Hand-over note after the visit to a start-up that will fly freight and rescue supplies to mountain huts and islands.

They want an unmanned cargo helicopter with two rotors, one behind the other. Their first crews are already hired, so the first aircraft must reach them early, without waiting for long-lead tooling. After that they expect 40 a year.

What it has to do:
- Take off at 560 kg, of which 220 kg is cargo and fuel together.
- Stay up for two hours on ordinary petrol, the only energy the outposts have.
- Carry a crate 1.2 m long, 0.6 m wide and 0.4 m high. Two people load and unload it on level ground, without lifting gear.
- Land on pads of 8.5 by 5 m, with everything that turns inside the edge.
- Travel with its blades off on a trailer bed of 4.8 by 1.6 m, and pass a shed door 2.1 m high.
- Stand a load factor of 3.5, as the rules for small rotorcraft have it.
- Work from -20 to +40 °C, in rain, dust and full sun.
- Show the remote pilot the view ahead, all round and straight down.
- Supply its instruments at 28 V, which is what the customer's equipment uses.

Safety: the crew must be able to stop the engine without walking under the rotors. No single broken wire may stop it in flight. If it does stop, the aircraft must still come down under control.

Our shop welds, machines, prints and works sheet and tube. Our usual suppliers cover castings, forgings, mouldings, extrusions, composites, gears, springs, grinding, heat treatment, coatings and electronics.

# The design

**Two discs on a short body**

I start with the trailer. Two rotors of 4.2 m with clear discs need their masts more than 4.2 m apart. With the masts 3.3 m apart the body is about 4.2 m long, so clear discs would make it 5.1 m, and the bed is 4.8 m. I therefore let the discs overlap by 900 mm. The two hubs differ by only 40 mm in height, so the blades must mesh, and the rotors need a mechanical link that cannot slip. That rules out a generator with a motor on each mast.

The overlapped discs cover 26.1 m². Hovering at 5,494 N takes 5,494^1.5 / √(2 × 1.225 × 26.1) = 51 kW in theory, or about 73 kW at a figure of merit of 0.7. I buy a turbocharged flat-four of 105 kW, which leaves room for losses and climb. At 0.3 kg/kWh it burns 22 kg an hour in the hover, so 80 litres (59 kg) last about 2.7 hours.

Each rotor has three blades of 190 mm chord. Two blades of the same total area would need 285 mm of chord, and would shake the camera at 29 Hz instead of 43.

**From one engine to two masts in step**

An engine in line with the shaft would block the way to one rotor. I put it aft of the middle, 340 mm under a main shaft that runs fore and aft, and join them by a toothed belt. The engine gives 440 N m at 2,280 rpm; on a pitch radius of 80.2 mm that is a belt pull of 5.5 kN. The belt is rated at 130 kW, and an idler on its slack side sets the tension. A sprag freewheel of 1,279 N m sits between pulley and shaft, at 2.9 times the engine's torque. If the engine stops, the rotors turn on, still linked.

Engine, plate, cheeks and bulkheads form one unit on eight rubber buffers. Disc couplings let it float. Each drive tube is 60 by 2 mm aluminium and carries 220 N m at 22 MPa between its riveted ends; the couplings are rated at 400 N m.

The two gearboxes are alike but for their masts, and turned end for end, so the masts turn opposite ways and their torques cancel. Spiral teeth would be driven on opposite flanks in the two boxes. Straight teeth don't care, so one gear set serves both, though it will be louder. With 17 to 45 teeth the masts turn at 861 rpm and take 582 N m. The mast is 42CrMo4; at its 43.2 mm waist, bored 35, that gives 65 MPa in torsion; fatigue from the tilted disc's bending is still to be worked out. Wheel and pinion are case-hardened.

**Heads, blades and control**

At 861 rpm, an estimated 4.7 kg m of blade, root and grip pulls with 4.7 × 8,130 = 38 kN. The roller thrust bearing in each grip has a static rating of 134 kN, and the lag bearing 95 kN. Each blade flaps on a 25 mm pin and lags about a hollow 30 mm pin, against a damping bush. Hubs, grips and roots are milled from 7075. Taking out the lag pin and one bolt frees a blade for the trailer.

A carbon blade needs a mould and a slow lay-up, and 40 aircraft take 240 blades. I use an extruded 6061 nose spar with 0.4 mm aluminium skins over foam, and a steel rod in the nose to bring the balance onto the pitch axis. Four 8 mm pins hold the spar to its root: 38,000 / (8 × 50.3) = 94 MPa in shear, without counting the glue. Spar and root are reamed together after bonding, because all four pins must share the pull.

Three electric actuators tilt and lift each swashplate. I estimate 50 N m to pitch a blade; on a lever of 86.6 mm that is 580 N a link, so about 580 N an actuator on average, against 1,500 N rated. Their brakes hold them without power. The camera is a bought gimbal with its own motors, 0.8 N m on each axis.

**A frame that hangs between its ends**

At 3.5 g each mast lifts 9.6 kN. If all the weight hung in the middle, the longerons would see 9,600 × 1,650 / 647.5 / 2 = 12.2 kN each. The top ones are 25 mm S355 tube with a 1.2 mm wall. At their worst cross-hole 84 mm² is left, so 146 MPa. Sawn tubes welded in a jig need no dies. Plan braces below and screwed diagonals on top close the two side trusses to a box; the top ones stay off until tank and shafts are in.

The shells carry only air, rain and light fittings. I form them in ABS, and in flame-retardant PC-ABS round the engine, because simple forming tools are ready early. They sit under wide washers with 7 mm gaps, since plastic grows more than steel. Fairings, doors and lamp housings are printed in PA12. A stainless firewall parts the engine from the tank and the electrics.

**A hold that leaves on wheels**

A fixed hold would have the crew lifting crates in beside the skids, under the rotors. Instead the lower half of the cargo pod is a tub on two wheels, drawn out from behind by handles. Four latches hang it from two milled I-beams in the lid. The crate stands on two rails between the lashing eyes, where there is 1,439 mm of length, about 700 of width and 450 of height. To leave, the tub drops 10 mm onto its wheels and the load passes under the lid's edge, which allows a height of 408 mm.

With the load shared evenly, a latch pulls 220 × 9.81 × 3.5 / 4 = 1.9 kN about 240 mm outboard of its hanger. On a section modulus of 4,760 mm³ that is 95 MPa. I allow 170 MPa for loads off centre, still to be tested.

The pod hangs 15 mm above the ground, which leaves the legs no stroke. They are rigid welded boxes.

**Wires, and the order of building**

A generator of 60 A at 28 V feeds about 53 A of loads, backed by a battery. Either feed flies the aircraft, though the battery alone (15 Ah) lasts only about 17 minutes. The harness runs just inboard of the top longerons, clear of the couplings, and no wire enters a rotor head. From outside the discs, the radio stops the engine: every pad's crew gets a hand-held sender, whose two keys must be pressed together, so that a bump can't stop an aircraft in flight. The radio obeys it only while the flight computers report the aircraft landed, or a crew stopping one on their pad could stop another overhead; the pilot's stop works at any time. The radio pulls in a relay that cuts ignition and pumps, so a broken radio lead can't stop the engine. If the radio falls silent, the flight computers fly on to the pad, land there and stop the engine themselves.

The main shaft goes into the welded frame first, with the belt hanging on it. The engine comes in from the side, and its pulley enters the belt from the empty tank bay. Then follow tank, firewall, electrics, drive tubes, gearboxes, coolers, lower shell, legs, cowls, heads and pod. Two starboard doors open at the gearboxes' sight glasses and drains.

**Where it stands against the note**

- Early delivery, then 40 a year: not shown. Lead times for engine, gears and the spar's die, and our shop hours, are to be worked out.
- Take-off at 560 kg: to be tested. The 73 kW are for sea level; the buyer must say how high the huts lie.
- 220 kg of cargo and fuel: missed. That allows 340 kg empty, and I estimate 388. It leaves 172 kg, or about 113 kg of cargo with a full tank, less the weight of the changes below. The steel frame, the aluminium and the formed plastic are the price of early delivery. Will the buyer take the first aircraft so, while we work out savings in carbon of 48 kg plus what those changes weigh?
- Two hours: to be tested; 2.7 by the estimate above.
- Crate: it fits the hold. Rolling it out is to be tested, since only 8 mm is left under the lid's edge and the tub must stay level, 5 mm above the ground. The wheels' longer drop must raise that.
- Loading by two people: missed with heavy crates. They have to be lifted over a rim 0.5 m high, and 160 kg of cargo puts about 380 N on each person's hands at the handles, before the tub's own weight. The tub needs a tail that folds down as a ramp to the rails, with the rear lashing eyes and the handles out of its way, and wheels on stub axles at that end too. The push up the ramp is to be tested, since the stroke that the legs still need makes it steeper.
- Pad: to be tested. The discs fit, at 7.5 by 4.2 m, but only if it lands within 0.4 m sideways. Plain satellite receivers err by more, so it needs a correction signal.
- Trailer: met, about 4.2 by 1.39 m.
- Door: missed so far. Off the trailer the aircraft is 1,875 mm high, but it has no ground wheels of its own, and 225 mm is left for a trolley under the skids. The trolley has to come with the aircraft, and it and the legs' stroke have to be worked out together, to fit into that height.
- 3.5 g: to be tested. The top longerons pass on paper: 146 MPa against 355, and 12.2 kN where their longest free 940 mm buckles at 24. The other members, and the hoops off centre, are to be worked out; heads and blades need a rig.
- Climate: to be tested. Full sun may bring dark paint to 80 °C, where the grey shell outgrows the steel by 3,047 × 60 × 0.00006 = 11 mm. Its two gaps of 7 mm take that up; gaps of 3 mm would close by 53 °C. The chin's rear screws then use 805 × 60 × 0.00006 = 2.9 of their 4 mm of play. Some ABS outgrows steel by 0.00009, which would take 4.3 there and up to 16 of the gaps' 14, so the sheet must be bought to 0.00006.
- Views: covered ahead, all round and straight down; whether the radio can carry both pictures for a whole flight is to be worked out. The camera pans through 360° and tilts from 20° up to 90° down, but on the level the body hides about 40° to either side of astern. A fixed camera on the stern, with a round picture of 170° both upright and across, shows that. It looks 54° down, so it sees 85 - 54 = 31° above the horizon astern, and on the level arccos(cos 85° / sin 36°) = 81° to either side. Neither shows the ground close beside the hull; the buyer must say if that needs side cameras.
- 28 V: met on the generator, at 53 of its 60 A. The battery gives 25.6 V; the buyer must say if that will do.
- Engine stop from outside the discs: met by the hand-held sender. Its 10 mW, or 10 dBm, lose 66 dB over 50 m at 900 MHz and arrive at 10 - 66 = -56 dBm, where a data radio needs about -100. The 44 dB to spare would carry it 50 × 10^(44 / 20) = 7,900 m in free view, so it must work only on aircraft that have landed. A broken stop lead would disable it unseen, so the computers must check it before each take-off.
- Broken wire: met for the radio stop, the two feeds and the twin fuel pumps; the engine controller's leads and the engine's own harness are to be tested, wire by wire, and any that stops it doubled.
- Descent without the engine: to be tested. I expect control down to the ground, but the landing will bend the frame, which I estimate yields at a sink rate of 0.4 to 0.6 m/s. The flight computers must touch down at 0.3. The legs need a stroke, worked out for the sink rate of an engine-off landing; it takes height from the trolley, and the tub's wheels must let down by as much, since the latches can draw it up only 15 mm.

Two more weak spots. A front blade at rest hangs to about 1.58 m at its tip, so nobody goes near a turning rotor. The engine has no stop button on the body, since one under the tail would draw them in, but the main shaft still needs a brake that soon stops the rotors. And the flap hinges have only 0.06 mm of end play, so some will need fitting by hand.

The tub's ramp and stub axles, the trolley, the legs' stroke with the longer drop of the tub's wheels, and the shaft's brake aren't in the model that follows. All of them hold up its release; the savings in carbon don't, if the buyer agrees to wait.

design.py (build123d, millimetres) builds the pieces and their assembly, and ends with product, the parts list, where each made piece names the folder of its shop programs. Its other words: bodies: what moves as one, the first standing still; joins: how the copies of a body hold; joints: a tree, each at 0 in the pose drawn; stops: copies that meet at the end of a range; loops: pins that close a linkage; couples: gears, screws, belts and cables; cables: drawn only; order: each copy with the way it comes from, and how far; show: about six seconds of the product at work; carries: the load of its use; yearly: how many are made in a year; spec: the ratings, loads, sizes and flows of such a product; drives: what moves each axis; tools: tool points with their payload; balances: it walks, flies, swims or balances; tolerances: datums, sizes and fits that matter, by piece. Part 1 of 7:

FILE: design.py
"""Tandem-rotor cargo helicopter, 560 kg at take-off. x runs from nose to tail; the skids stand on z = 0."""

import math
from collections import defaultdict
from contextlib import contextmanager
from functools import cache

from build123d import *


def sin(a):
    return math.sin(math.radians(a))


def cos(a):
    return math.cos(math.radians(a))


def tan(a):
    return math.tan(math.radians(a))


PITCH = {3: 0.5, 4: 0.7, 5: 0.8, 6: 1, 8: 1.25, 10: 1.5, 12: 1.75, 24: 3}
CLEAR = {3: 3.4, 4: 4.5, 5: 5.5, 6: 6.6, 8: 9, 10: 11, 12: 13.5}
RIVET_NUTS = {5: (7, 10, 1, 12), 6: (9, 12, 1, 14), 8: (11, 14, 1, 16), 10: (13, 17, 1, 19)}  # hole, head, its height, length behind it
CLINCH_NUTS = {4: (5.4, 7.9), 5: (6.4, 8.7)}  # hole and body
CLINCH_HOLE = CLINCH_NUTS[5][0]
BOND = 0.12  # a glue line
TIGHT, IDLER_TIGHT, PIN_TIGHT = 0.04, 0.03, 0.03  # how much smaller a bearing's bore is than its ring (P7 and N7), and a reamed hole than its pin
SQUEEZE, GASKET_T = 0.2, 2  # the share by which O-rings and flat gaskets are pressed
GASKET_SET = GASKET_T * (1 - SQUEEZE)
BASE = (Align.CENTER, Align.CENTER, Align.MIN)
HANG = (Align.CENTER, Align.CENTER, Align.MAX)

# Rotors
MAST_X, TIP_R = 1650, 2100
HUB_Z = {"front": 1780, "rear": 1820}
HAND = {"front": 1, "rear": -1}  # seen from above the front rotor turns anticlockwise
BLADE_ANGLES = (60, 180, 300)
CHORD, AXIS_FROM_NOSE, CAMBER_DROP = 190, 47.5, 3  # NACA 23012
CUFF_X, BLADE_X, TIP_X = 378, 490, 1990
SPAR, SPAR_WALL, SKIN_FROM, SKIN_T, TRAILING_T = (44, 15.5), 2, 0.32, 0.4, 1.1
ROD_D, ROD_AT = 8, (39, -1.4)  # the steel rod in the nose, which brings the centre of mass onto the pitch axis
BLADE_ARCS = (0, 0.015, 0.07, 0.2, SKIN_FROM)  # where the arcs of the spar meet, as shares of the chord
BLADE_PINS, BLADE_PIN_D, BLADE_PIN_L = (515, 550, 585, 620), 8, 22
LAG_X, DAMPER_X, BLADE_BOLT_D, LAG = 255, 340, 12, 2.5  # the blade lags about its inner bolt, against a rubber bush on the outer one, at 0.65 of the rotor's speed
LAG_PIN_D, LAG_PIN_BORE, LAG_PIN_HEAD, LAG_PIN_PLAY, DAMPER = 30, 20, (37, 3, 32), 0.03, (18, 38, 26)  # head: diameter, height, across flats; damper: sleeve, outside, length
LAG_CUP, LAG_WASHER, LAG_RING, LARGE_WASHER = (37, 26), (32, 54, 1.5), (54, 2), (13, 37, 3)  # a needle cup carries the blade's 38 kN; an O-ring round each thrust washer keeps its grease in
LAG_NIPPLE_X, GREASE_WAY_D, ROOT_HOLE_X, ROOT_HOLE_D = LAG_X + 14, 3, 299, 25  # the grease comes in on the cup's unloaded side
TANG_X, TANG_W, TAPER_X, NECK_X, ROOT_END = 222, 62, 360, 400, 640
FLAP_X, FLAP, FLAP_PIN, FLAP_CUP = 50, (-5.5, 11), (25, 80, 14), (32, 20)  # the flap hinge, in line with the link's eye; pin: diameter, length, bore; cup: outside, length
HUB_FACE, HUB_HALF, HUB_T, HUB_BOSS, HUB_FOOT, HUB_CONE, HUB_SLOT = 76, 42, 32, 66, -72, 15, 43
KNUCKLE_R, KNUCKLE_W, KNUCKLE_END, CUP_SCREWS = 20, 35, 79, [(-24, 0), (24, 0)]
HUB_FLOOR = (KNUCKLE_R - (HUB_FACE - FLAP_X) * sin(FLAP[0])) / cos(FLAP[0])  # the floor of the hub's fork is the droop stop; any lower, a front blade's trailing edge would meet the deck
SPLINE_TEETH, SPLINE_MODULE, SPLINE_Z, MAST_THREAD, MAST_NUT_H, MAST_NUT_FLANGE = 46, 1, -4, 42, 13, 3
WAIST_D, WAIST_R, WAIST_Z = 43.2, 4, (SPLINE_Z - 15, SPLINE_Z - 4)  # the hob runs out in a rounded waist under the spline, which lies inside the hub
CAP_R, CAP_SCREW_R, CAP_UNDER, CAP_TOP, CAP_NOTCHES, CAP_NOTCH_D = 118, 38, 50, 55, 6, 18
SPINDLE_D, SPINDLE_THREAD, SPINDLE_NUT_H, SLEEVE_X, GRIP_X, THRUST_X = 30, 27, 15, 82.2, 96, 131  # along the blade
GRIP_D, GRIP_END, GRIP_END_D, GRIP_THREAD, FORK_X, FORK_GAP, FORK_FLAT, HORN_SEAT = 70, 375, 66, 56, 208, 30, 26, 29
HORN_SCREWS, HORN_T, HORN_CLAMP, HORN_SLOT = (174, 192), 18, 16, (48, 18.1, 4.5)
NEEDLES_X, NEEDLE_BEARING, THRUST_BEARING, THRUST_RACE, GRIP_SEAL_T = (87.5, 109), (30, 37, 20), (30, 52, 16), 4.25, 4
SPINDLE_NUT_X, GRIP_FLOOR, NIPPLE_X = THRUST_X + THRUST_BEARING[2], 165.5, 155
NUT_PIN, NUT_PIN_X, LOCK_SCREW, LOCK_SCREW_X = (4, 36), 158.5, (6, 10), 106  # a cross pin locks the spindle's nut, and a set screw the sleeve; their holes go through both pieces as tightened

# Swashplates and their links
SHAFT_Z = 1270  # the gearbox's own origin; the heights down to the gears count from it
SWASH_Z, LINK_R, SERVO_DROP, SERVO_FOOT_Z = 335, 100, 30, 88
SERVO_TRAVEL, COLLECTIVE_TRAVEL, SWASH_TILT, BLADE_PITCH = (-16, 34), (-12, 28), 10, (-10, 22)  # pitch: -2 to 14 of collective, and 8 of cyclic
# Part of the cyclic trims out the flapping of forward flight. The flight computers let the rest tilt a disc by 6 at most about its 1.6 of coning, and by 4.5 at flat pitch, so that no blade reaches a flap stop.
LUG_R, LUG_W, SPACER_T, EYE_W, EYE_STUD, EYE_NECK = 91, 18, 3, 12, 42, 22
BALL_R, BALL_HALF, GUIDE_D = 40, 22, 60
SWASH_BEARING, SWASH_BEARING_Z, SWASH_CAP_T = (100, 125, 13), -13, 12
SWASH_CAP_SCREW_R, RETAINER_SCREW_R, RETAINER_T, RING_R = 45.2, 68, 2, 73
LINK_ANGLES, SCISSOR_ANGLE = (60, 180, 300), 0
SCISSOR_R, SCISSOR_LINK, SCISSOR_W, SCISSOR_T, COLLAR_T, PIVOT_D = 42, 70, 14, 16, 18, 8
COLLAR_EARS, COLLAR_SLIT, COLLAR_SCREW_X, COLLAR_BOSS, COLLAR_PIN_D = (50, 24), 3.2, -42, 38.5, 6
SCISSOR_ARM, HORN_FACE = LINK_R - SCISSOR_R, LINK_R * cos(60) + EYE_W / 2 + SPACER_T
SERVO_L = SWASH_Z - SERVO_DROP - SERVO_FOOT_Z
FOOT_X, FOOT_SCREW_Y, FOOT_BASE = 81, 17, 10

# Gearboxes
MODULE, PINION_TEETH, WHEEL_TEETH, FACE, BACKLASH = 4.5, 17, 45, 30, 0.24
CONE = MODULE / 2 * math.hypot(PINION_TEETH, WHEEL_TEETH)
MAST_D, MAST_BORE, MAST_TOP_D, WHEEL_SEAT, WHEEL_KEY, YOKE_KEY = 50, 35, (SPLINE_TEETH + 2) * SPLINE_MODULE, 54, (16, 10, 45, 6), (8, 7, 36, 4)  # keys to DIN 6885: width, height, length, depth
MAST_BEARING, HEAD_BEARING, PINION_BEARING = (50, 80, 20), (35, 72, 24.25), (35, 62, 18)  # the larger of the pinion's two stands close behind its teeth
YOKE_SHRINK, WHEEL_SHRINK = 0.05, 0.06  # these fits carry about 670 and 990 N m by friction; the keys set the rotors' phase, and back them up
WHEEL_HOLES, WHEEL_HOLE_R, WHEEL_HOLE_D = 8, 54, 24  # through the wheel's web, which they lighten and drain
MAST_SEAT = MAST_D + 0.02  # m5
CASE_FLOOR, CASE_BOTTOM, CASE_TOP, CASE_R, CASE_WALL, CASE_FLANGE_R, CASE_FACE, CASE_BOSS = -50, -55, 54, 108, 4, 124, 138, 54
CASE_SCREWS = [(116.5 * cos(22.5 + 45 * k), 116.5 * sin(22.5 + 45 * k)) for k in range(8)]
DRAIN_AT, BREATHER_AT = (75, -55), (-44, 76)
CUP_TIGHT = 0.08  # the cups stay tight in aluminium to 100 C; the oil's cooler holds it under 85
CASE_PAD, OIL_PORTS_Z, OIL_LEVEL_Z, SPEED_PICKUP_Z, PICKUP_NOTCH = (32, 122), (-41, 20), -14, 112, (12, 0, 20, 3)  # oil is drawn from the sump, and sprayed on the wheel's teeth
GLASS_X, GLASS_PAD = 50, 28  # a sight glass on each side, clear of the struts, so that either gearbox is read from starboard
GEAR_COOLER, GEAR_COOLER_AT, GEAR_COOLER_BOLT_X = (75, 200, 130), (-177.5, 0, 40), -138
LID_T, LID_BORE, LID_SPIGOT, LID_SPIGOT_R, TOWER_FLANGE, TOWER_R = 10, 90, 4, CASE_R - 0.08, 10, 68
TOWER_SCREWS = [(57 * cos(30 + 60 * k), 57 * sin(30 + 60 * k)) for k in range(6)]
LID_TOP = CASE_TOP + LID_T
WHEEL_Z, UPPER_BEARING_Z, MAST_SEAL_Z, GUIDE_Z, TOWER_TOP = (34, 84), 140, 171, (183, 385), 207
TOWER_WALL_R, JET_ANGLE, JET_Z, JET_FACE = 46, 120, 165.5, (15, 0.7)  # cooled oil comes in between the upper bearing and its seal; the rollers pump it down, back to the sump
CAGE_D, CAGE_X, CAGE_FLANGE, CAGE_HALF, PINION_BEARINGS_X, INPUT_SEAL_X = 88, (112, 212), 10, 52, (114, 180), 204
PINION_BORE, PINION_BORE_END = 18, 180
CAGE_SCREWS = [(x, y) for x in (-40, 40) for y in (-40, 40)]
YOKE_X = PINION_BEARINGS_X[1] + PINION_BEARING[2]
SHIM = 0.5  # as drawn; picked at assembly, for the backlash under the cage, and under the tower for 0.12 of cold preload on the mast bearings, which the warm case takes up
CAGE_RING, TOWER_RING, LID_RING, CAGE_RING_X, TOWER_RING_Z, GLAND_W = (83, 3), (85, 3), (216, 2), 122, 59.5, {2: 3, 3: 4}  # O-rings: bore and cord

# Shafts and belt
YOKE_BORE, YOKE_HUB, YOKE_L, EAR_T, EAR_R, EAR_BOSS, DISC_R, DISC_T = 30, 45, 42, 12, 11, 2, 46, 2
DISC_AT, END_TAP = YOKE_L + EAR_BOSS, 24  # END_TAP: depth of the thread for the bolt that holds a yoke on its shaft
YOKE_SEAT, FITTED_BOLT, DISC_WASHER = YOKE_BORE + YOKE_SHRINK, (9, 17.5, 32), (9.1, 16, 2)  # DIN 609 M8: shank, its length, length; the shanks centre the packs, in reamed holes
TUBE_D, TUBE_WALL, SPIGOT_L, SPIGOT_BORE, TUBE_RIVET_AT, TUBE_RIVETS = 60, 2, 40, 45, 20, 6
END_AT, END_SHOULDER = DISC_AT + DISC_T, EAR_BOSS + EAR_T + 4
PULLEY_X, PULLEY_W, PULLEY_TEETH, BELT_PITCH, BELT_W, BELT_T, BELT_L = 75, 60, 36, 14, 55, 4, 1190
BELT_CENTRES = (BELT_L - PULLEY_TEETH * BELT_PITCH - 6) / 2  # the idler takes up the last 6
PULLEY_R = round(PULLEY_TEETH * BELT_PITCH / math.pi / 2 - 1.4, 1)
GROOVE_R, GROOVE_DEPTH, GROOVE_FLARE, GROOVE_TIP_R, PULLEY_WEB = 4.65, 6.1, 6, 1.6, 10  # HTD 14M
MAIN_BEARING, MAIN_HALF, MAIN_SHOULDER, BULKHEAD_T = (35, 72, 17), 62, 42, 20
SPRAG, FREEWHEEL_BEARING, RACE_HALF = (72.217, 88.877, 21), (70, 90, 10), 11  # a DC7221B sprag cage between the hardened shaft and the hardened pulley: 2.9 times the engine's torque
PULLEY_HUB_R, PULLEY_RIM_R, PULLEY_DISC_T = 54, 69.5, 5
ENGINE_X, ENGINE_Z, ENGINE_PILOT = PULLEY_X + PULLEY_W / 2, SHAFT_Z - BELT_CENTRES, 47
ENGINE_BOLTS = [(50.8 * cos(60 * k), 50.8 * sin(60 * k)) for k in range(6)]  # six M8 on a 4 inch circle
IDLER_R, IDLER_HALF, IDLER_AT, IDLER_BEARING, IDLER_EAR_T = 80, 33, (-131.5, -BELT_CENTRES / 2), (20, 47, 14), 15  # on the back of the slack side, as large as the pulleys
IDLER_POCKET, IDLER_WEB = (28, 76), 6
IDLER_SLOT_W, IDLER_SLOT_L, STUD_FLATS_L, JACK_EAR, JACK_SCREW_L = 12.5, 32, 13, 34, 40  # the stud's flats ride in the slot, and a jack screw in the ear's end sets the belt, over 8 each way
PLATE_T, PLATE_WEB, PLATE_RIB, PLATE_BORE, PLATE_HOLE = 30, 4, 10, 162, 10.1
PLATE_SCREWS, HOUSING_SCREWS = [(x, -72) for x in (-56, -20, 20, 56)], [(x, y) for x in (-69, 69) for y in (-69, 69)]
ENGINE_FEET_X, ENGINE_FOOT_Y, MOUNT_H, FOOT_T = (215, 680), 112, 50, 16
DRIVE_BUFFER, BULKHEAD_EAR = (30, 20), 16  # engine, plate, bulkheads and cheeks are one unit, which touches the frame only through eight rubber buffers
CHEEK_Y, CHEEK_T, CHEEK_SCREWS_Z, ENGINE_BOSS = 87, 4, (-10, -55), (230, 30)
TAILPIPE_X, TAILPIPE_Y, TAILPIPE_Z, TAILPIPE_D, TAILPIPE_BOLTS = (818, 1420), 70, 850, 50, ((-42, 0), (42, 0))
EXHAUST_GASKET_T, EXHAUST_FLANGE_T, WEDGE_WASHER, BELLOWS = 1.5, 4, (8.7, 13.5, 2.5), (66, 200)  # the bellows parts the engine's shaking from the pipe, which hangs on the frame: outside, length
LAGGING_L, LAGGING_T, HANGER_T, HANGER_STEP, HANGER_TAB = 178, 12, 1.5, 182, 26  # the two hangers are thin along the pipe, and give as it grows

# Frame
TUBE, WALL, LOW_WALL, RAIL_Y, PAD_T, PAD_HOLE_X = 25, 1.2, 1.5, 160, 12, 80
SLEEVES = {8: 12, 10: 14}  # tubes that keep a bolt from crushing a square tube
LOW_Z, TOP_Z, CROSS_Z = 652, SHAFT_Z + CASE_TOP - PAD_T - TUBE / 2, 1188
LOW_TOP, TOP_UNDER, TOP_FACE, INSIDE_Y, OUTSIDE_Y = LOW_Z + TUBE / 2, TOP_Z - TUBE / 2, TOP_Z + TUBE / 2, RAIL_Y - TUBE / 2, RAIL_Y + TUBE / 2
TOP_RAIL_X, LOW_RAIL_X, POSTS_X = 1800, (-705, 920), (-630, -10, 850)
FRONT_STRUT, REAR_STRUT, BRACE = (-667, -1710), (884, 1713), (-598, -42)  # x at the foot and at the head; the struts end under the gearboxes' outer pads
BRACE_TUBE, BRACE_WALL, BRACE_LAP, GEARBOX_BRACE_L, BRACE_STEP = 15, 1, 10, 450, 40  # side braces lead from the inner pads to the struts, and on to the posts' heads
PLAN_RUNS = {"Short plan brace": 270, "Long plan brace": 380}  # with the top diagonals, these close the two trusses to a box
PLAN_BRACES = {"floor": [("Short", -455, 1), ("Long", (sum(ENGINE_FEET_X) - PLAN_RUNS["Long plan brace"]) / 2, -1)], "Front strut": [("Short", 60, 1), ("Short", 360, -1), ("Short", 660, 1)], "Rear strut": [("Long", 40, 1), ("Long", 450, -1)]}  # kind, start, and on which side
TOP_RUNS, CHANNEL, CHANNEL_WALL, CHANNEL_END = {"Short top diagonal": 425, "Long top diagonal": 490}, 20, 2, 12
TOP_DIAGONALS = [("Short", -1525, -1), ("Long", -1060, 1), ("Long", -530, -1), ("Short", 1100, -1), ("Short", 640, 1), ("Short", 175, -1)]
BAY_STRUTS = ((45, 395), (815, 465))
BEAM, BEAM_WALL, BEAMS_Z, LEG_PLATE, LEG_WINDOW, LEG_BOLT_X, LEG_BOLT_Y = 40, 1.5, (790, 905), (104, 176, 5), 64, 37, 62
DECK_BOWS_X, CHIN_BOW_X, STERN_BOW_X, BOW_W, BOW_T = (-1385, -660, 760, 1390), -1487, 1560, 56, 1.5
BOW_SCREWS, UNDER_SCREWS = [(x, y) for x in (-17, 17) for y in (-60, 60)], [(0, -28), (0, 28)]
GROMMETS = {"Grommet": (26, 32), "Top grommet": (26, 32), "Drain grommet": (6, 12), "Neck grommet": (50, 56)}  # bore and hole
BELLY_SCREWS_X = (-682, -600, 100, 700, 900)
TRAY_X, TRAY_L, TRAY_T, TRAY_Z, TRAY_SCREW_X = -915, 400, 1.5, 1130, 100
SHELF_W, SHELF_RIM, SHELF_T = 180, 16, 1.2  # welded across the front struts, in the nose bay's cool air
TANK_X, TANK_W, TANK_Z, TANK_T, TANK_R, TANK_BEARERS_X, TANK_BAND_Y, PAD_RUBBER = (-612, -30), 290, (LOW_TOP + 3, 1170), 1.5, 12, (-480, -160), 128, 3
BAFFLE_T, BAFFLE_STEP, BAFFLE_CORNER, BAFFLE_HOLE = 1, 145, 30, 90  # they tie opposite walls, so that no flat is over 145 wide
FILLER_AT, FILLER_D, FILLER_THREAD, PICKUP_AT, VENT_AT = (-320, 88), 50, 45, (-140, -80), (-300, -100)  # the vent opens on the deck, higher than the filler's mouth
PICKUP_R, PICKUP_HOLE, PICKUP_SCREWS = 38, 36, [(x, y) for x in (-22, 22) for y in (-22, 22)]
SUMP_AT, SUMP, SUMP_WALL = (-245, 80), (60, 16), 2  # water gathers here, and the fuel's own weight drives it up a tube, through the tank's side, to a valve in the bilge
DRAIN_TUBE, DRAIN_TUBE_R, DRAIN_BOSS, DRAIN_Z = (6, 1), 20, (16, 22, 18), 692  # boss: spigot, body, length
FIREWALL_T, FIREWALL_SCREWS_Z, FIREWALL_LAP_Z, FIREWALL_LAP_Y, HARNESS = 0.5, (720, 940, 1150), 1234, (110, 210, 320), (125, 1265)
FIREWALL_EDGE = [(286, 670, 10), (338, 728, 70), (357, 1058), (380, 1058, 4), (370, 1160), (352, FIREWALL_LAP_Z + 10, 4)]  # it follows the shells; a fire seal on its edge and slots isn't drawn
FIREWALL_TOP_EDGE = [(356, FIREWALL_LAP_Z - 10, 4), (337, 1300), (299, 1400), (263, 1460), (214, 1501, 20)]
FIREWALL_UNITS = {"Air filter": (-1, 897, 1), "Fuel pump": (1, 960, -1), "Header tank": (1, 1130, 1), "Oil tank": (-1, 1095, -1)}  # side, z, and whether behind the wall or ahead of it
UNIT_BRACKETS = {-1: ("Tall unit bracket", 197, 262, 82), 1: ("Short unit bracket", 157, 255, 55)}  # channels welded to the posts carry the units: height, y of the units, half the height between their screws
BRACKET_T, BRACKET_FLANGE, UNIT_SCREW_Y = 1.2, 22, 30

# Cooling: the radiator's fans blow the nose bay's air out through the chin; those of the two coolers draw the rotors' wash through the deck, over the engine and out of the gills
RADIATOR_SCREWS, RADIATOR_CORE, RADIATOR_DROP, RADIATOR_FAN_Y = (401, 771), (320, 480, 56), 88, 120  # along the front struts
COOLERS_X, COOLER, COOLER_TOP, COOLER_SCREW_X, COOLER_SCREW_Z, COOLER_PORT = {"Oil cooler": 328, "Intercooler": 596}, (260, 292, 50), 1492, 98, 1457, (100, 95)
FAN, SEAL_W, RADIATOR_SEAL_T, COOLER_SEAL_T = (216, 60), 14, 35, 16
DECK_LOUVRE, DECK_LOUVRE_STEP = (260, 34), 48

# Shells; formed ABS in lengths that the mill takes
SHELL_T, DECK_Z, CANOPY_BASE_Z, BELLY_Z, DECK_HOLE_R = 3.5, 1510, 880, 635, 135
CANOPY = [  # the white shell in plan, nose to tail: x and half width at its base, and at the deck
    ((-2062, 0), (-1860, 0)), ((-2056, 105), (-1856, 70)), ((-2018, 212), (-1832, 135)), ((-1905, 285), (-1765, 182)),
    ((-1700, 334), (-1630, 203)), ((-1400, 368), (-1380, 205)), ((-1050, 388), (-1050, 203)), ((-650, 397), (-650, 200)),
    ((-200, 401), (-200, 195)), ((300, 406), (300, 188)), ((900, 398), (900, 178)), ((1400, 348), (1350, 168)),
    ((1750, 276), (1650, 160)), ((2000, 192), (1850, 120)), ((2145, 108), (1975, 75)), ((2200, 0), (2040, 0))]
RIM_FRONT = [(-2100, 1222), (-1800, 1222), (-1535, 1202), (-1078, 1099), (-790, 1012), (-425, 924)]  # its lower edge: x, z
RIM_REAR = [(-425, 924), (-128, 995), (220, 1066), (557, 1124), (965, 1183), (1450, 1238), (1800, 1288), (2250, 1378)]
CANOPY_JOINTS, HULL_JOINTS, JOINT_GAP, TUCK = (-660, 760), (-660, 880), 0.4, 12
SHELL_GAP, PANEL_HOLE, PANEL_WASHER = 7, 13, (5.3, 25, 1.2)  # the long shells grow in the sun, and slide under wide washers
RIM_CLIPS, RIM_CLIP_T = {"Narrow rim clip": (15.5, (-1570, 1030, 1350)), "Rim clip": (20.5, (-1240, -980)), "Wide rim clip": (25, (-320, 100, 420))}, 12  # the gap between the shells, and where
GNSS_X = (-560, -290)  # on the deck
CHIN, STERN, HULL_LEAN, HULL_TOP = 30, 36, 3, 1440


def chin_z(x):
    return 1165 - (x + 1890) * tan(CHIN)


def stern_z(x):
    return 760 + (x - 1250) * tan(STERN)


HULL = [  # the grey shell: x, keel, half width 1000 above the ground, bilge radius
    (-2005, chin_z(-2005), 112, 30), (-1960, chin_z(-1960), 184, 34), (-1890, chin_z(-1890), 230, 42), (-1750, chin_z(-1750), 270, 58),
    (-1550, chin_z(-1550), 297, 76), (-1370, chin_z(-1370), 316, 86), (-1160, chin_z(-1160), 333, 92), (-980, 662, 350, 115),
    (-780, BELLY_Z, 364, 135), (-400, BELLY_Z, 371, 145), (200, BELLY_Z, 359, 140), (700, BELLY_Z, 346, 130),
    (930, BELLY_Z, 334, 125), (1100, 668, 318, 125), (1250, stern_z(1250), 299, 120), (1350, stern_z(1350), 286, 115),
    (1500, stern_z(1500), 264, 105), (1760, stern_z(1760), 210, 85), (1950, stern_z(1950), 140, 55), (2075, stern_z(2075), 68, 28)]
GILLS, GILL_X, GILL_STEP, GILL_Z, GILL_RAKE = 9, -323, 83, 755, 19
LOUVRES_X, LOUVRE_W, LOUVRE_HALF = (-1369, -1316, -1263, -1210, -1157), 32, 215
LAMP_WINDOW = [(-1420, 1100, 18), (-1072, 992, 44), (-1092, 928, 38)]  # x, z, radius of its corners
LAMP_AT, LAMP_YAW, LAMP_DROOP = (-1240, 298, 1012), 5, 26.5
TAIL_WINDOW = [(1512, 1285, 10), (1570, 1196, 14), (1820, 1215, 12), (1856, 1322, 10)]  # its seam comes out from under the white shell, and turns the bilge
TAIL_CAMERA_X = 1750
DECK_HATCHES_X, DECK_HATCH, DECK_HATCH_T, DECK_FRAME_T = (-930, -30), (400, 280, 30), 3, 1.5  # over the electrics, and over the caps of oil tank and header tank
DOORS, DOOR_SCREW_X, DOOR_LEDGE, DOOR_FRAME_T = {"Nose": (-1590, 1335, 200, 130), "Tail": (1590, 1350, 200, 120)}, 86, 9, 5  # to starboard, at each gearbox's sight glass and drain: x, z, length, height
HATCH_GASKET_W = 19
DECK_HATCH_SCREWS = [(x, y) for x in (-130, 130) for y in (-130, 130)]
PYLON_BASE, PYLON_TOP, PYLON_T, PYLON_BELOW_HUB, PYLON_MOUTH, PYLON_JOINT = (205, 168, 400), (142, 138, 385), 2.5, 80, 122, -70  # nose, half width, tail
PYLON_SCREWS, PYLON_JOINT_SCREWS, PYLON_GAP = [(185, -55), (185, 55), (320, 0)], (45, 140), 0.2
CAMERA_X, CAMERA_Z, CAMERA_R, CUP_Z, CUP_R, DAMPERS = -1746, 903, 148, (1070, 1195), (176, 182), [(x, y) for x in (-32, 32) for y in (-100, 100)]
ANTENNA_Y, ANTENNA_Z, ANTENNA_L, ANTENNA_STUD = 65, 900, 325, 16

# Landing gear: rigid legs, and no room for a stroke under the pod, so the flight computers touch down at 0.3 m/s at most
SKID_Y, SKID, SKID_WALL, SKID_TAIL, SKID_BEND_X, SKID_BEND_R, SKID_RISE, SKID_TOE = 655, (80, 35), 2, 1595, -1215, 120, 37, 205
LEG_FOOT_Y, LEG_T, LEG_FOOT_T, LEG_TAPER, LEG_NOTCH_Z, SLOT_R = 681, 1.5, 44, 3, 735, 30
LEGS = {  # corners and slot as x and height: front foot, rear foot, rear top, front top
    "front": dict(lean=18, notch=(3, 17), beam_x=POSTS_X[0] - (TUBE + BEAM) / 2, corners=[(-1126, 35), (-853, 35), (-428, 918), (-775, 1000)], slot=[(-1024, 128), (-908, 128), (-710, 545), (-874, 545)]),
    "rear": dict(lean=15.5, notch=(19, 3), knee=895, beam_x=POSTS_X[2] + (TUBE + BEAM) / 2, corners=[(1098, 35), (1364, 35), (964, 1174), (562, 1116)], slot=[(1157, 98), (1268, 98), (1096, 512), (948, 512)])}
HATCH = [(-830, 745), (-562, 742), (-486, 902), (-757, 968)]
NUT_BAR, LEG_RIB_T, LEG_RIB_Y, LEG_RIB_STEP = 20, 3, (640, 955), 728  # inside a leg

# Cargo pod
POD_X, POD_HALF, POD_Z, POD_SEAM, POD_DRAFT, POD_CORNERS = (-1190, 1400), 392, (15, 625), 505, 1.5, (280, 85)
POD_CHIN, POD_BROW, TUB_T, POD_LID_T, POD_GAP = (-815, 400), (-1105, 545), 3.2, 2.6, 2.2  # the tub's crisp lower edges are rounded, so that the sheet doesn't thin there
RIBS, RIB_H, RIB_SLOPE, RIB_FOOT_Z, POD_RAIL_Z = [(-790, 170), (315, 95), (1245, 95)], 12, 45, 62, (553, 606)  # middle and width
FLOOR_PANEL, FLOOR_PANEL_X, FLOOR_RISE = (2020, 620, 50), 300, 10  # the sunk panel in the tub's underside, on which the hoops lie
TUB_FLOOR = POD_Z[0] + FLOOR_RISE + TUB_T
TUB_JOINT, TUB_STRAP = 244, (80, 570, 2)  # two formed lengths and a strap, which meet at the middle rib
LATCHES_X, LATCH, KEEPER_L, LATCH_SCREWS_Z, KEEPER_Z = (-195, 780), (216, 96, 22), 150, (448, 482), 521
POD_RAIL_T, POD_RAIL_DRAFT, POD_RAIL_EDGE = 2, 15, 5  # formed apart and glued on
HOOP, HOOP_WALL, HOOP_R, SPIGOT_NOSE, HOOP_SOCKET = 25, 2, 75, (12, 4), (12.5, 4.5)
LID_HOOP_H, LID_HOOP_W, LID_HOOP_FLANGE, LID_HOOP_WEB, LID_HOOP_FOOT, LID_HOOP_BOSS = 60, 20, 3.5, 2.5, 26, 24  # an I-beam, solid at its hangers and feet: 170 MPa under the full cargo at 3.5 g
CARGO_RAIL, CARGO_RAIL_Y, CARGO_RAIL_X, SADDLE = (25, 50, 2), 275, (-640, 1250), (30, 38, 2)  # rail: width, height, wall; saddle: length, height, sheet
LASHING_X = (LATCHES_X[0] - 250, LATCHES_X[1] + 250)  # a strap's 1.4 kN on an eye bends a rail to 100 MPa
HANDLE_Y, HANDLE_Z, HANDLE, HANDLE_WASHER = 170, 440, (140, 45, 16), (8.4, 24, 2)  # on the tub's tail; handle: centres, reach, bar
POD_WHEEL_AT, POD_WHEEL_D, POD_WHEEL_W, POD_WHEEL_Y, POD_AXLE_D = (-775, 135), 250, 44, 402, 20

# Electrics, all ahead of the firewall: place on the tray, size, half spacing of the screws
BOARD_AT, BOARD, BOARD_SCREWS, BOARD_RISE = (95, 0), (170, 200), [(side * x, y) for side in (-1, 1) for x, y in ((78, -93), (58, 0), (78, 93))], 10
PLUGS = {name: (x, 18 * k - 81) for x, names in (
    (-70, ("port lamp", "front actuator 3", "front actuator 2", "port fan", "radio", "front cooler", "starboard fan", "camera", "front actuator 1", "starboard lamp")),
    (70, ("rear actuator 1", "rear actuator 2", "rear actuator 3", "rear cooler", "port computer", "starboard computer", "tail camera", "first pump", "second pump", "engine controller"))) for k, name in enumerate(names)}
FEEDS, FEED_STUD_X, LAMP_BOARD, LAMP_PADS_X = {"battery": (0, -84), "generator": (0, 76)}, 11, (200, 26), 92
TRAY_BOXES = [("Flight computer", (-65, -75), (90, 90, 36)), ("Flight computer", (-65, 75), (90, 90, 36)), ("Radio", (-160, 0), (60, 110, 28))]
SHELF_BOXES = {"Battery": (795, (180, 170, 80)), "Engine controller": (215, (190, 130, 45))}  # how far up the front struts, and size
BOX_FOOT = 3


def spot(at, z=(0, 0, 1), x=None):
    return Plane(at, x_dir=x, z_dir=z).location


def drill(d, depth):
    """A hole down from each current location."""
    Cylinder(d / 2, depth, align=HANG, mode=Mode.SUBTRACT)


def tap(d, depth):
    """A blind thread, with the run-out of its tapping hole."""
    drill(d, depth)
    drill(round(d - PITCH[d], 1), depth + 1.6 * PITCH[d])


def half_section(*points, edge=0.5):
    """The r, z corners of a turned piece. Square outside corners are broken by edge, or by a third number."""
    p = [Vector(*q[:2]) for q in points]
    turn, out = sum(a.cross(b).Z for a, b in zip(p, p[1:] + p[:1])), []
    for k, q in enumerate(points):
        u, v = p[k - 1] - p[k], p[(k + 1) % len(p)] - p[k]
        square = q[0] > 0 and abs(u.normalized().dot(v.normalized())) < 0.2 and v.cross(u).Z * turn > 0
        c = q[2] if len(q) > 2 else min(edge, 0.35 * u.length, 0.35 * v.length) * square
        out += [p[k] + u.normalized() * c, p[k] + v.normalized() * c] if c else [p[k]]
    with BuildSketch(Plane.XZ) as section:
        Polygon(*(out if turn > 0 else out[::-1]), align=None)
    return section.sketch


def turned(*points, edge=0.5, mode=Mode.ADD):
    revolve(half_section(*points, edge=edge), Axis.Z, mode=mode)


def bush(bore, outside, z0, z1, edge=0.5):
    with BuildPart() as ring:
        turned((bore / 2, z0), (outside / 2, z0), (outside / 2, z1), (bore / 2, z1), edge=edge)
    return ring.part


def above(points, z):
    return Locations(*[(x, y, z) for x, y in points])


def radial(angle, r, z=0.0):
    """At a radius, with z pointing out and x along the mast."""
    return spot((r * cos(angle), r * sin(angle), z), (cos(angle), sin(angle), 0), (0, 0, 1))


def rounded(corners, plane=Plane.XY):
    """A polygon of x, y and, where it is rounded, the corner's radius."""
    turn = sum(a[0] * b[1] - a[1] * b[0] for a, b in zip(corners, [*corners[1:], corners[0]]))
    with BuildSketch(plane) as figure:
        Polygon(*[c[:2] for c in corners[::1 if turn > 0 else -1]], align=None)
        for x, y, r in (c for c in corners if len(c) > 2 and c[2]):
            fillet(figure.vertices().sort_by_distance((x, y, 0))[0], r)
    return figure.sketch


def tangent(a, b):
    """Where the line that runs anticlockwise round two circles (x, y, radius; negative if it passes inside) touches each."""
    way = math.atan2(b[1] - a[1], b[0] - a[0]) - math.acos((a[2] - b[2]) / math.dist(a[:2], b[:2]))
    return [(x + r * math.cos(way), y + r * math.sin(way)) for x, y, r in (a, b)]


def wrapped(circles, grow=0.0, plane=Plane.XY):
    """The outline of a band round circles that are listed anticlockwise."""
    circles = [(x, y, r + grow) for x, y, r in circles]
    runs = [tangent(a, b) for a, b in zip(circles, circles[1:] + circles[:1])]
    with BuildSketch(plane) as figure:
        with BuildLine():
            for (a, b), (c, _) in zip(runs, runs[1:] + runs[:1]):
                Line(a, b)
                TangentArc(b, c, tangent=Vector(b) - Vector(a))
        make_face()
    return figure.sketch


def strip(points, t, r, plane=Plane.YZ):
    """The section of bent sheet: points run along one face, the metal lies to their left, r is the inside radius."""
    p = [Vector(*q) for q in points]
    ways = [(b - a).normalized() for a, b in zip(p, p[1:])]
    near, far = [], []
    for k, q in enumerate(p):
        u, v = ways[max(k - 1, 0)], ways[min(k, len(ways) - 1)]
        across, bend = Vector(0, 0, 1).cross(u + v) * (t / (1 + u.dot(v))), u.cross(v).Z
        near.append((q.X, q.Y, bend and r + t * (bend > 0)))
        far.append((q.X + across.X, q.Y + across.Y, bend and r + t * (bend < 0)))
    return rounded(near + far[::-1], plane)


def eased(rows, x):
    """The row at x, on curves that pass through the given rows and never overshoot them."""
    rates = [[(v - u) / (b[0] - a[0]) for u, v in zip(a, b)] for a, b in zip(rows, rows[1:])]
    slopes = [rates[0], *([2 * p * q / (p + q) if p * q > 0 else 0 for p, q in zip(a, b)] for a, b in zip(rates, rates[1:])), rates[-1]]
    k = min(max(sum(r[0] <= x for r in rows) - 1, 0), len(rows) - 2)
    h = rows[k + 1][0] - rows[k][0]
    t = (x - rows[k][0]) / h
    return [(1 + 2 * t) * (1 - t) ** 2 * a + t * (1 - t) ** 2 * h * p + t * t * (3 - 2 * t) * b + t * t * (t - 1) * h * q for a, b, p, q in zip(rows[k], rows[k + 1], slopes[k], slopes[k + 1])]


# ---------------------------------------------------------------- Shells


def rim_z(x):
    return eased(RIM_FRONT if x < RIM_REAR[0][0] else RIM_REAR, x)[1]


def both_sides(half):
    return [*half, *(Vector(p.X, -p.Y, p.Z) for p in half[-2:0:-1])]


def canopy_outline(t, wall):
    """A plan of the white shell; they roll in from the base at t = 0 to the deck at t = 88."""
    base, deck, run = [Vector(*a) for a, _ in CANOPY], [Vector(*b) for _, b in CANOPY], [0]
    for a, b in zip(base, base[1:]):
        run.append(run[-1] + (b - a).length ** 0.8)
    run += [2 * run[-1] - s for s in run[-2::-1]]
    foot = Edge.make_spline(both_sides(base), periodic=True, parameters=run).geom_adaptor()
    inward = [Vector(*foot.DN(s, 1).Coord()).normalized().cross(Vector(0, 0, 1)) for s in run[:len(base)]]
    lean = math.degrees(math.atan(0.26 * tan(t))) if t < 88 else 90  # of the wall, from upright
    share, z = 0.92 * (1 - cos(t)) + 0.08 * t / 90, CANOPY_BASE_Z + (DECK_Z - CANOPY_BASE_Z) * sin(t) / sin(88) - wall * (sin(lean) + (t < 0))
    points = [a + (b - a) * share + n * wall * cos(lean) + Vector(0, 0, z) for a, b, n in zip(base, deck, inward)]
    return Wire([Edge.make_spline(both_sides(points), periodic=True, parameters=run)])


@cache
def canopy(wall=0.0):
    """The white shell's body, or the room inside it."""
    return Solid.make_loft([canopy_outline(t, wall) for t in (-3, *range(6, 85, 9), 88)])


def rim_clip_at(x, side):
    """Inside the white shell, across from the grey one's upper edge, with x pointing in and y up the wall."""
    z = rim_z(x) + TUCK
    edge, t = Vector(x, side * (eased(HULL, x)[2] + (z - 1000) * tan(HULL_LEAN)), z), math.degrees(math.asin((z - CANOPY_BASE_Z) / (DECK_Z - CANOPY_BASE_Z)))
    low, high = (canopy_outline(t + dt, SHELL_T).distance_to_with_closest_points(edge)[1] for dt in (-0.5, 2))
    up = (high - low).normalized()
    foot = low + up * (edge - low).dot(up)
    return spot(foot, (edge - foot).cross(up), edge - foot)


def hull_section(x, wall=0.0):
    _, keel, half, r = eased(HULL, x)
    _, rise, flare, _ = (v - u for u, v in zip(eased(HULL, x - 0.5), eased(HULL, x + 0.5)))
    keel, half, r = keel + wall * math.hypot(1, rise), half - wall * math.hypot(1, flare), r - wall
    chine, up = Vector(x, half + (keel - 1000) * tan(HULL_LEAN), keel), Vector(0, sin(HULL_LEAN), cos(HULL_LEAN))
    bilge = [chine - Vector(0, r, 0), chine - Vector(0, 0.44 * r, 0), chine + up * 0.44 * r, chine + up * r, chine + up * (HULL_TOP + wall - keel)]
    port = [Vector(p.X, -p.Y, p.Z) for p in bilge[::-1]]
    return Wire([Edge.make_line(port[4], bilge[0]), Edge.make_bezier(*bilge[:4]), Edge.make_line(*bilge[3:]), Edge.make_line(bilge[4], port[0]), Edge.make_line(*port[:2]), Edge.make_bezier(*port[1:])])


@cache
def hull(wall=0.0):
    """The grey shell's body, or the room inside it."""
    (nose, *_), (tail, *_) = HULL[0], HULL[-1]
    stations = [nose + (tail - nose) * (0.55 * k / 45 + 0.45 * (1 - cos(4 * k)) / 2) for k in range(46)]
    flat = [x for x, keel, *_ in HULL if keel == BELLY_Z]
    close = [x + dx for x in (flat[0], flat[-1]) for dx in (-70, -25, 0, 25, 70)]  # where the flat belly ends
    return Solid.make_loft([hull_section(x, wall) for x in sorted(close + [x for x in stations if min(abs(x - c) for c in close) > 40])])


@cache
def below_rim(lift=0.0):
    with BuildPart() as room:
        with BuildSketch(Plane.XZ):
            with BuildLine():
                front, rear = (Spline([(x, z + lift) for x, z in rim]) for rim in (RIM_FRONT, RIM_REAR))
                Polyline(rear @ 1, (RIM_REAR[-1][0], 500), (RIM_FRONT[0][0], 500), front @ 0)
            make_face()
        extrude(amount=500, both=True)
    return room.part


def length_of(k, joints, ends):
    """Where the k-th length of a shell begins and ends."""
    cuts = (ends[0], *joints, ends[1])
    return cuts[k] + SHELL_GAP / 2 * (k > 0), cuts[k + 1] - SHELL_GAP / 2 * (k < len(joints))


def between(x0, x1, z0=0, z1=2000):
    return Solid.make_box(x1 - x0, 2000, z1 - z0, Plane((x0, -1000, z0)))


def canopy_span(k):
    return length_of(k, CANOPY_JOINTS, (-2090, 2240))


def hull_span(k):
    return length_of(k, HULL_JOINTS, (HULL[0][0] + 1.2, HULL[-1][0] - 1.2))


def on_chin(x, y=0.0):
    """On the outside of the chin, with z pointing in."""
    return spot((x, y, chin_z(x)), (sin(CHIN), 0, cos(CHIN)), (cos(CHIN), 0, -sin(CHIN)))


def on_stern(x, y=0.0):
    return spot((x, y, stern_z(x)), (-sin(STERN), 0, cos(STERN)), (cos(STERN), 0, sin(STERN)))


DECK_SCREWS = [(x + dx, y) for x in DECK_BOWS_X for dx, y in BOW_SCREWS]
DECK_LOUVRES_X = [x + k * DECK_LOUVRE_STEP for x in COOLERS_X.values() for k in range(-2, 3)]
DECK_HOLES = [(PANEL_HOLE, DECK_SCREWS), (CLEAR[8], [VENT_AT, *((x, 0) for x in GNSS_X)]), (RIVET_NUTS[5][0], [(end * MAST_X + x, y) for end in (-1, 1) for x, y in PYLON_SCREWS])]
PYLON_NUTS = DECK_HOLES[-1][1]
BELLY_SCREWS = [(x, y) for x in BELLY_SCREWS_X for y in (-RAIL_Y, RAIL_Y)]
POD_HANGERS = [(x, y) for x in LATCHES_X for y in (-RAIL_Y, RAIL_Y)]


def deck_hatch(grow, plane=Plane.XY):
    length, width, r = DECK_HATCH
    with BuildSketch(plane) as outline:
        RectangleRounded(length + 2 * grow, width + 2 * grow, r + grow)
    return outline.sketch


def door_outline(cowl, grow, plane=Plane.XZ):
    x, z, length, high = DOORS[cowl]
    with BuildSketch(plane) as outline:
        with Locations((x, z)):
            RectangleRounded(length + 2 * grow, high + 2 * grow, 25 + grow)
    return outline.sketch


def door_screws(cowl):
    """On the outside of the white shell, with z pointing out."""
    x, z, *_ = DOORS[cowl]
    hits = [max(canopy().find_intersection_points(Axis((x + way * DOOR_SCREW_X, 0, z), (0, 1, 0))), key=lambda hit: hit[0].Y) for way in (-1, 1)]
    return [spot(at, normal * math.copysign(1, normal.Y)) for at, normal in hits]


def door(cowl):
    with BuildPart() as panel:
        extrude(door_outline(cowl, -0.6), 450, dir=(0, 1, 0))
        add(canopy(), mode=Mode.INTERSECT)
        add(canopy(SHELL_T + BOND), mode=Mode.SUBTRACT)
        with Locations(*[at * Pos(0, 0, 1) for at in door_screws(cowl)]):
            drill(9, 1.8)
            drill(CLEAR[4], 8)
    return panel.part


def door_frame(cowl):
    """Glued inside the cowl; the door lies on its ledge, and is screwed to its two bosses."""
    with BuildPart() as frame:
        extrude(door_outline(cowl, 12) - door_outline(cowl, -DOOR_LEDGE), 450, dir=(0, 1, 0))
        add(canopy(SHELL_T + DOOR_FRAME_T), mode=Mode.SUBTRACT)
        with Locations(*door_screws(cowl)):
            Cylinder(7, SHELL_T + 9, align=HANG)
        add(canopy(SHELL_T + BOND), mode=Mode.INTERSECT)
        with Locations(*door_screws(cowl)):
            drill(5, SHELL_T + 10)
    return frame.part


def make_nose_door():
    return door("Nose")


def make_tail_door():
    return door("Tail")


def make_nose_door_frame():
    return door_frame("Nose")


def make_tail_door_frame():
    return door_frame("Tail")


def white_shell(k):
    x0, x1 = canopy_span(k)
    with BuildPart() as shell:
        add(canopy() & between(x0, x1))
        add(canopy(SHELL_T), mode=Mode.SUBTRACT)
        add(below_rim(), mode=Mode.SUBTRACT)
        holes = [(DECK_HOLE_R * 2, [(-MAST_X, 0), (MAST_X, 0)]), (GROMMETS["Neck grommet"][1], [FILLER_AT]), *DECK_HOLES]
        for d, places in holes:
            if here := [(x, y, DECK_Z + 1) for x, y in places if x0 < x < x1]:
                with Locations(*here):
                    drill(d, 20)
        for x in DECK_HATCHES_X:
            if x0 < x < x1:
                extrude(deck_hatch(0.5, Plane((x, 0, DECK_Z + 1))), -20, mode=Mode.SUBTRACT)
        for cowl, (x, *_) in DOORS.items():
            if x0 < x < x1:
                extrude(door_outline(cowl, 0), 450, dir=(0, 1, 0), mode=Mode.SUBTRACT)
        if louvres := [(x, 0) for x in DECK_LOUVRES_X if x0 < x < x1]:
            with BuildSketch(Plane.XY.offset(DECK_Z + 1)):
                with Locations(*louvres):
                    SlotOverall(*DECK_LOUVRE, rotation=90)
            extrude(amount=-20, mode=Mode.SUBTRACT)
    return shell.part


def make_deck_hatch():
    with BuildPart() as hatch:
        extrude(deck_hatch(-0.5), DECK_HATCH_T)
        with above(DECK_HATCH_SCREWS, DECK_HATCH_T):
            drill(CLEAR[5], DECK_HATCH_T)
    return hatch.part


def make_deck_hatch_frame():
    with BuildPart() as frame:
        extrude(deck_hatch(16) - deck_hatch(-20), DECK_FRAME_T)
        with above(DECK_HATCH_SCREWS, DECK_FRAME_T):
            drill(CLINCH_HOLE, DECK_FRAME_T)
    return frame.part


def make_hatch_gasket():
    with BuildPart() as gasket:
        extrude(deck_hatch(-0.5) - deck_hatch(-HATCH_GASKET_W), GASKET_T)
        with above(DECK_HATCH_SCREWS, GASKET_T):
            drill(CLEAR[5], GASKET_T)
    return gasket.part


def rim_clip(name):
    """Glued into a cowl; as that is lowered, its slot grips the grey shell's edge, and lets it slide lengthwise."""
    near = RIM_CLIPS[name][0] + 0.2
    far = near + SHELL_T - 0.4
    with BuildPart() as clip:
        extrude(rounded([(0, -8), (near - 2, -8), (near, 0), (near - 1, 6), (far - 1, 6), (far, 0), (far + 2, -9), (far + 11, -24, 2), (far + 22, -24, 3), (far + 22, 14, 14), (0, 34)]), RIM_CLIP_T / 2, both=True)
    return clip.part


def make_narrow_rim_clip():
    return rim_clip("Narrow rim clip")


def make_rim_clip():
    return rim_clip("Rim clip")


def make_wide_rim_clip():
    return rim_clip("Wide rim clip")


def make_nose_cowl():
    return white_shell(0)


def make_mid_cowl():
    return white_shell(1)


def make_tail_cowl():
    return white_shell(2)


def gill(k):
    x = GILL_X + k * GILL_STEP
    high = rim_z(x - 90) - 38 - GILL_Z
    return [(x, GILL_Z, 6), (x - high * tan(GILL_RAKE), GILL_Z + high, 19)]

def leg_notch(end):
    (a, b, c, d), top = LEGS[end]["corners"], 1300
    ahead, behind = LEGS[end]["notch"]
    front, rear = (lambda z: a[0] + (d[0] - a[0]) * (z - a[1]) / (d[1] - a[1]) - ahead), (lambda z: b[0] + (c[0] - b[0]) * (z - b[1]) / (c[1] - b[1]) + behind)
    chin = [(front(knee), knee, 40), (LEGS[end]["beam_x"] - 40, LEG_NOTCH_Z, 20)] if (knee := LEGS[end].get("knee")) else [(front(LEG_NOTCH_Z), LEG_NOTCH_Z, 12)]
    return [*chin, (rear(LEG_NOTCH_Z), LEG_NOTCH_Z, 12), (rear(top), top), (front(top), top)]


def side_windows(k, plane=Plane.XZ):
    """What is cut through both flanks of the k-th length of the grey shell."""
    notches = [rounded(leg_notch(end), plane) for end in (["front"], ["front", "rear"], ["rear"])[k]]
    return notches + [wrapped(c, 0, plane) for c in ([LAMP_WINDOW[::-1]], [gill(g) for g in range(GILLS)], [TAIL_WINDOW])[k]]


def grey_shell(k):
    x0, x1 = hull_span(k)
    with BuildPart() as shell:
        add(hull() & between(x0, x1))
        add(below_rim(TUCK), mode=Mode.INTERSECT)
        add(hull(SHELL_T), mode=Mode.SUBTRACT)
        extrude([window.face() for window in side_windows(k, Plane.XZ.offset(500))], 1000, dir=(0, 1, 0), mode=Mode.SUBTRACT)
        for d, places in ((PANEL_HOLE, BELLY_SCREWS), (32, POD_HANGERS)):
            if here := [(x, y, BELLY_Z + 10) for x, y in places if x0 < x < x1]:
                with Locations(*here):
                    drill(d, 20)
    return shell.part


def make_chin_panel():
    with BuildPart() as panel:
        add(grey_shell(0))
        with Locations((CAMERA_X, 0, 1300)):
            drill(2 * CUP_R[1] + 4, 400)
        with BuildSketch(Plane.XY.offset(700)):
            with Locations(*[(x, 0) for x in LOUVRES_X]):
                SlotOverall(2 * LOUVRE_HALF, LOUVRE_W, rotation=90)
        extrude(amount=220, mode=Mode.SUBTRACT)
        with Locations(*[on_chin(CHIN_BOW_X, y) * Pos(0, 0, 10) for _, y in UNDER_SCREWS]):
            drill(CLEAR[5], 20)
        with Locations(*[(CHIN_BOW_X, y, 960) for y in (-ANTENNA_Y, ANTENNA_Y)]):
            drill(10, 60)
    return panel.part


def on_bilge(x):
    """On the starboard bilge, where it faces outward and a little down; z points out."""
    far = Vector(x, 500, BELLY_Z)
    at = hull_section(x).distance_to_with_closest_points(far)[1]
    return spot(at, far - at, (1, 0, 0))


DRAIN_VALVE = on_bilge(SUMP_AT[0])


def make_belly_panel():
    with BuildPart() as panel:
        add(grey_shell(1))
        with Locations(DRAIN_VALVE * Pos(0, 0, 2)):
            drill(GROMMETS["Drain grommet"][1], 10)
    return panel.part


def make_stern_panel():
    with BuildPart() as panel:
        add(grey_shell(2))
        with Locations(*[on_stern(STERN_BOW_X, y) * Pos(0, 0, 10) for _, y in UNDER_SCREWS]):
            drill(CLEAR[5], 20)
        with Locations(on_stern(TAIL_CAMERA_X) * Pos(0, 0, 10)):
            drill(22.5, 20)
        with BuildSketch(Plane.XY.offset(750)):  # round the tailpipe
            with Locations((1250 + (TAILPIPE_Z - stern_z(1250)) / tan(STERN), TAILPIPE_Y)):
                SlotOverall(180, 100)
        extrude(amount=220, mode=Mode.SUBTRACT)
    return panel.part


def lamp_plane(side):
    """The floor of a lamp's pocket: x along the lens, z outward."""
    x, y, z = LAMP_AT
    along = Vector(cos(LAMP_YAW) * cos(LAMP_DROOP), side * sin(LAMP_YAW) * cos(LAMP_DROOP), -sin(LAMP_DROOP))
    return Plane((x, side * y, z), along, (-sin(LAMP_YAW), side * cos(LAMP_YAW), 0))


def lamp_housing(side):
    floor, outward = lamp_plane(side), (0, side, 0)
    with BuildPart() as housing:
        extrude(wrapped(LAMP_WINDOW[::-1], 12, Plane.XZ), 450, dir=outward)
        add(hull(SHELL_T + BOND), mode=Mode.INTERSECT)
        split(bisect_by=floor.offset(-3))
        with BuildPart(mode=Mode.SUBTRACT):
            extrude(wrapped(LAMP_WINDOW[::-1], 0, Plane.XZ), 450, dir=outward)
            split(bisect_by=floor)
        with Locations(floor * Pos(160, 0, 1)):
            drill(8, 6)
    return housing.part


def make_port_lamp_housing():
    return lamp_housing(-1)


def make_starboard_lamp_housing():
    return lamp_housing(1)


def lens_body(wall=0.0):
    rise = [(-9, -1.2), (0, 0), (10, 1.5), (19, 4.4), (26, 9.4), (30, 16)]
    outline = lambda z, inset: wrapped([(-172 + 2 * inset, 0, 13 - 0.5 * inset), (150, 0, 33 - 1.2 * inset)], -wall * (1 - z / 75), Plane.XY.offset(z - wall * (z / 30) ** 2))
    return Solid.make_loft([outline(*r).wire() for r in rise])


def make_lamp_lens():
    with BuildPart() as lens:
        add(lens_body())
        add(lens_body(2), mode=Mode.SUBTRACT)
        split(bisect_by=Plane.XY)
    return lens.part


def tail_lens(side):
    with BuildPart() as lens:
        for grow, outer, inner in ((-0.6, 0, SHELL_T + 2), (10, SHELL_T + BOND, SHELL_T + 3)):
            with BuildPart():
                extrude(wrapped(TAIL_WINDOW, grow, Plane.XZ), 450, dir=(0, side, 0))
                add(hull(outer) if outer else hull(), mode=Mode.INTERSECT)
                add(hull(inner), mode=Mode.SUBTRACT)
        add(below_rim(TUCK), mode=Mode.INTERSECT)
    return lens.part


def make_port_tail_lens():
    return tail_lens(-1)


def make_starboard_tail_lens():
    return tail_lens(1)


def cup_body(wall=0.0):
    """It runs on 20 past the rim."""
    with BuildPart() as cup:
        with Locations((0, 0, -20)):
            Cone(CUP_R[0] - wall + 1, CUP_R[0] - wall - 7, CUP_Z[1] - CUP_Z[0] - wall + 20, align=BASE)
        fillet(cup.edges().sort_by(Axis.Z)[-1], 14 - wall)
    return cup.part


def make_camera_collar():
    with BuildPart() as collar:
        add(cup_body())
        add(cup_body(3), mode=Mode.SUBTRACT)
        split(bisect_by=Plane.XY)
        for d, places in ((CLEAR[6], DAMPERS), (16, [(120, 0)])):
            with Locations(*[(x, y, CUP_Z[1] - CUP_Z[0]) for x, y in places]):
                drill(d, 5)
    return collar.part


def make_antenna_base():
    with BuildPart() as base:
        with BuildSketch(Plane.XY.offset(ANTENNA_Z)):
            with Locations((CHIN_BOW_X - 6, 0)):
                RectangleRounded(52, 2 * ANTENNA_Y + 34, 14)
        extrude(amount=70)
        split(bisect_by=Plane(on_chin(CHIN_BOW_X)), keep=Keep.BOTTOM)
        for _, y in UNDER_SCREWS:
            with Locations(on_chin(CHIN_BOW_X, y)):
                drill(CLEAR[5], 60)
            with Locations(on_chin(CHIN_BOW_X, y) * Pos(0, 0, -14)):
                drill(11, 60)
        with Locations(*[(CHIN_BOW_X, y, ANTENNA_Z + 70) for y in (-ANTENNA_Y, ANTENNA_Y)]):
            drill(7, 70)
    return base.part


def pylon_plan(size, z, wall=0.0):
    nose, half, tail = (v - wall for v in size)
    side = [(-nose, 0), (-0.72 * nose, 0.72 * half), (0, half), (160, 0.86 * size[1] - wall), (300, 0.52 * size[1] - 1.1 * wall), (tail - 14, 32 - wall), (tail, 0)]
    points = both_sides([Vector(x, y, z) for x, y in side])
    return Face(Wire([Edge.make_spline(points, periodic=True, parameters=[0, 16, 32, 48, 62, 73, 77, 81, 92, 106, 122, 138, 154])]))


def pylon_high(end):
    return HUB_Z[end] - PYLON_BELOW_HUB - DECK_Z


@cache
def pylon_body(end, wall=0.0):
    return Solid.make_loft([pylon_plan(PYLON_BASE, -wall / 100, wall).wire(), pylon_plan(PYLON_TOP, pylon_high(end) - wall, wall).wire()], ruled=True)


def pylon_screws(end):
    """The four screws of the lap joint, with z pointing out."""
    return [spot((PYLON_JOINT + 13, side * round(164 - 35 * z / pylon_high(end)), z), (0, side, 0)) for side in (-1, 1) for z in PYLON_JOINT_SCREWS]


def pylon_nose(end):
    """A skin with a raised band at each edge, which laps over the fairing."""
    def section(size, z):
        plan, span = (lambda wall: pylon_plan(size, z, wall)), (lambda x0, x1: between(x0, x1, -1))
        band = (plan(-5) & span(PYLON_JOINT - 6, PYLON_JOINT + 24)) - (plan(-0.9) & span(PYLON_JOINT - 0.5, 0))
        return (((plan(0) & span(-300, PYLON_JOINT - 6)) + band) - plan(PYLON_T)).face()

    with BuildPart() as nose:
        loft([section(PYLON_BASE, PYLON_GAP), section(PYLON_TOP, pylon_high(end))], ruled=True)
        with Locations(*pylon_screws(end)):
            Cylinder(4.5, 20, align=BASE, mode=Mode.SUBTRACT)
            drill(3.9, 12)
    return nose.part


def pylon(end):
    with BuildPart() as fairing:
        add(pylon_body(end) - pylon_body(end, PYLON_T))
        with BuildPart():
            with Locations(*PYLON_SCREWS):
                Cylinder(9, 300, align=BASE)
            with Locations(*pylon_screws(end)):
                Cylinder(5, 17, align=HANG)
            add(pylon_body(end, 1), mode=Mode.INTERSECT)
        add(between(PYLON_JOINT, 500, PYLON_GAP), mode=Mode.INTERSECT)
        with Locations((0, 0, 170)):
            Cylinder(PYLON_MOUTH, 100, align=BASE, mode=Mode.SUBTRACT)
        with Locations(*[(x, y, 0) for x, y in PYLON_SCREWS]):
            Cylinder(9.5, 2, mode=Mode.SUBTRACT)
            Cylinder(CLEAR[5] / 2, 20, mode=Mode.SUBTRACT)
        with Locations(*[(x, y, 5) for x, y in PYLON_SCREWS]):
            Cylinder(6.5, 300, align=BASE, mode=Mode.SUBTRACT)
        with Locations(*pylon_screws(end)):
            drill(2.7, 18)
    return fairing.part


def make_front_pylon():
    return pylon("front")


def make_rear_pylon():
    return pylon("rear")


def make_front_pylon_nose():
    return pylon_nose("front")


def make_rear_pylon_nose():
    return pylon_nose("rear")


# ---------------------------------------------------------------- Cargo pod


def pod_half(z):
    return POD_HALF - abs(z - POD_SEAM) * tan(POD_DRAFT)


def pod_plan(z, inset):
    (x0, x1), half, (nose, tail) = POD_X, POD_HALF - inset, POD_CORNERS
    return rounded([(x0 + inset, -half, nose - inset), (x1 - inset, -half, tail - inset), (x1 - inset, half, tail - inset), (x0 + inset, half, nose - inset)], Plane.XY.offset(z))
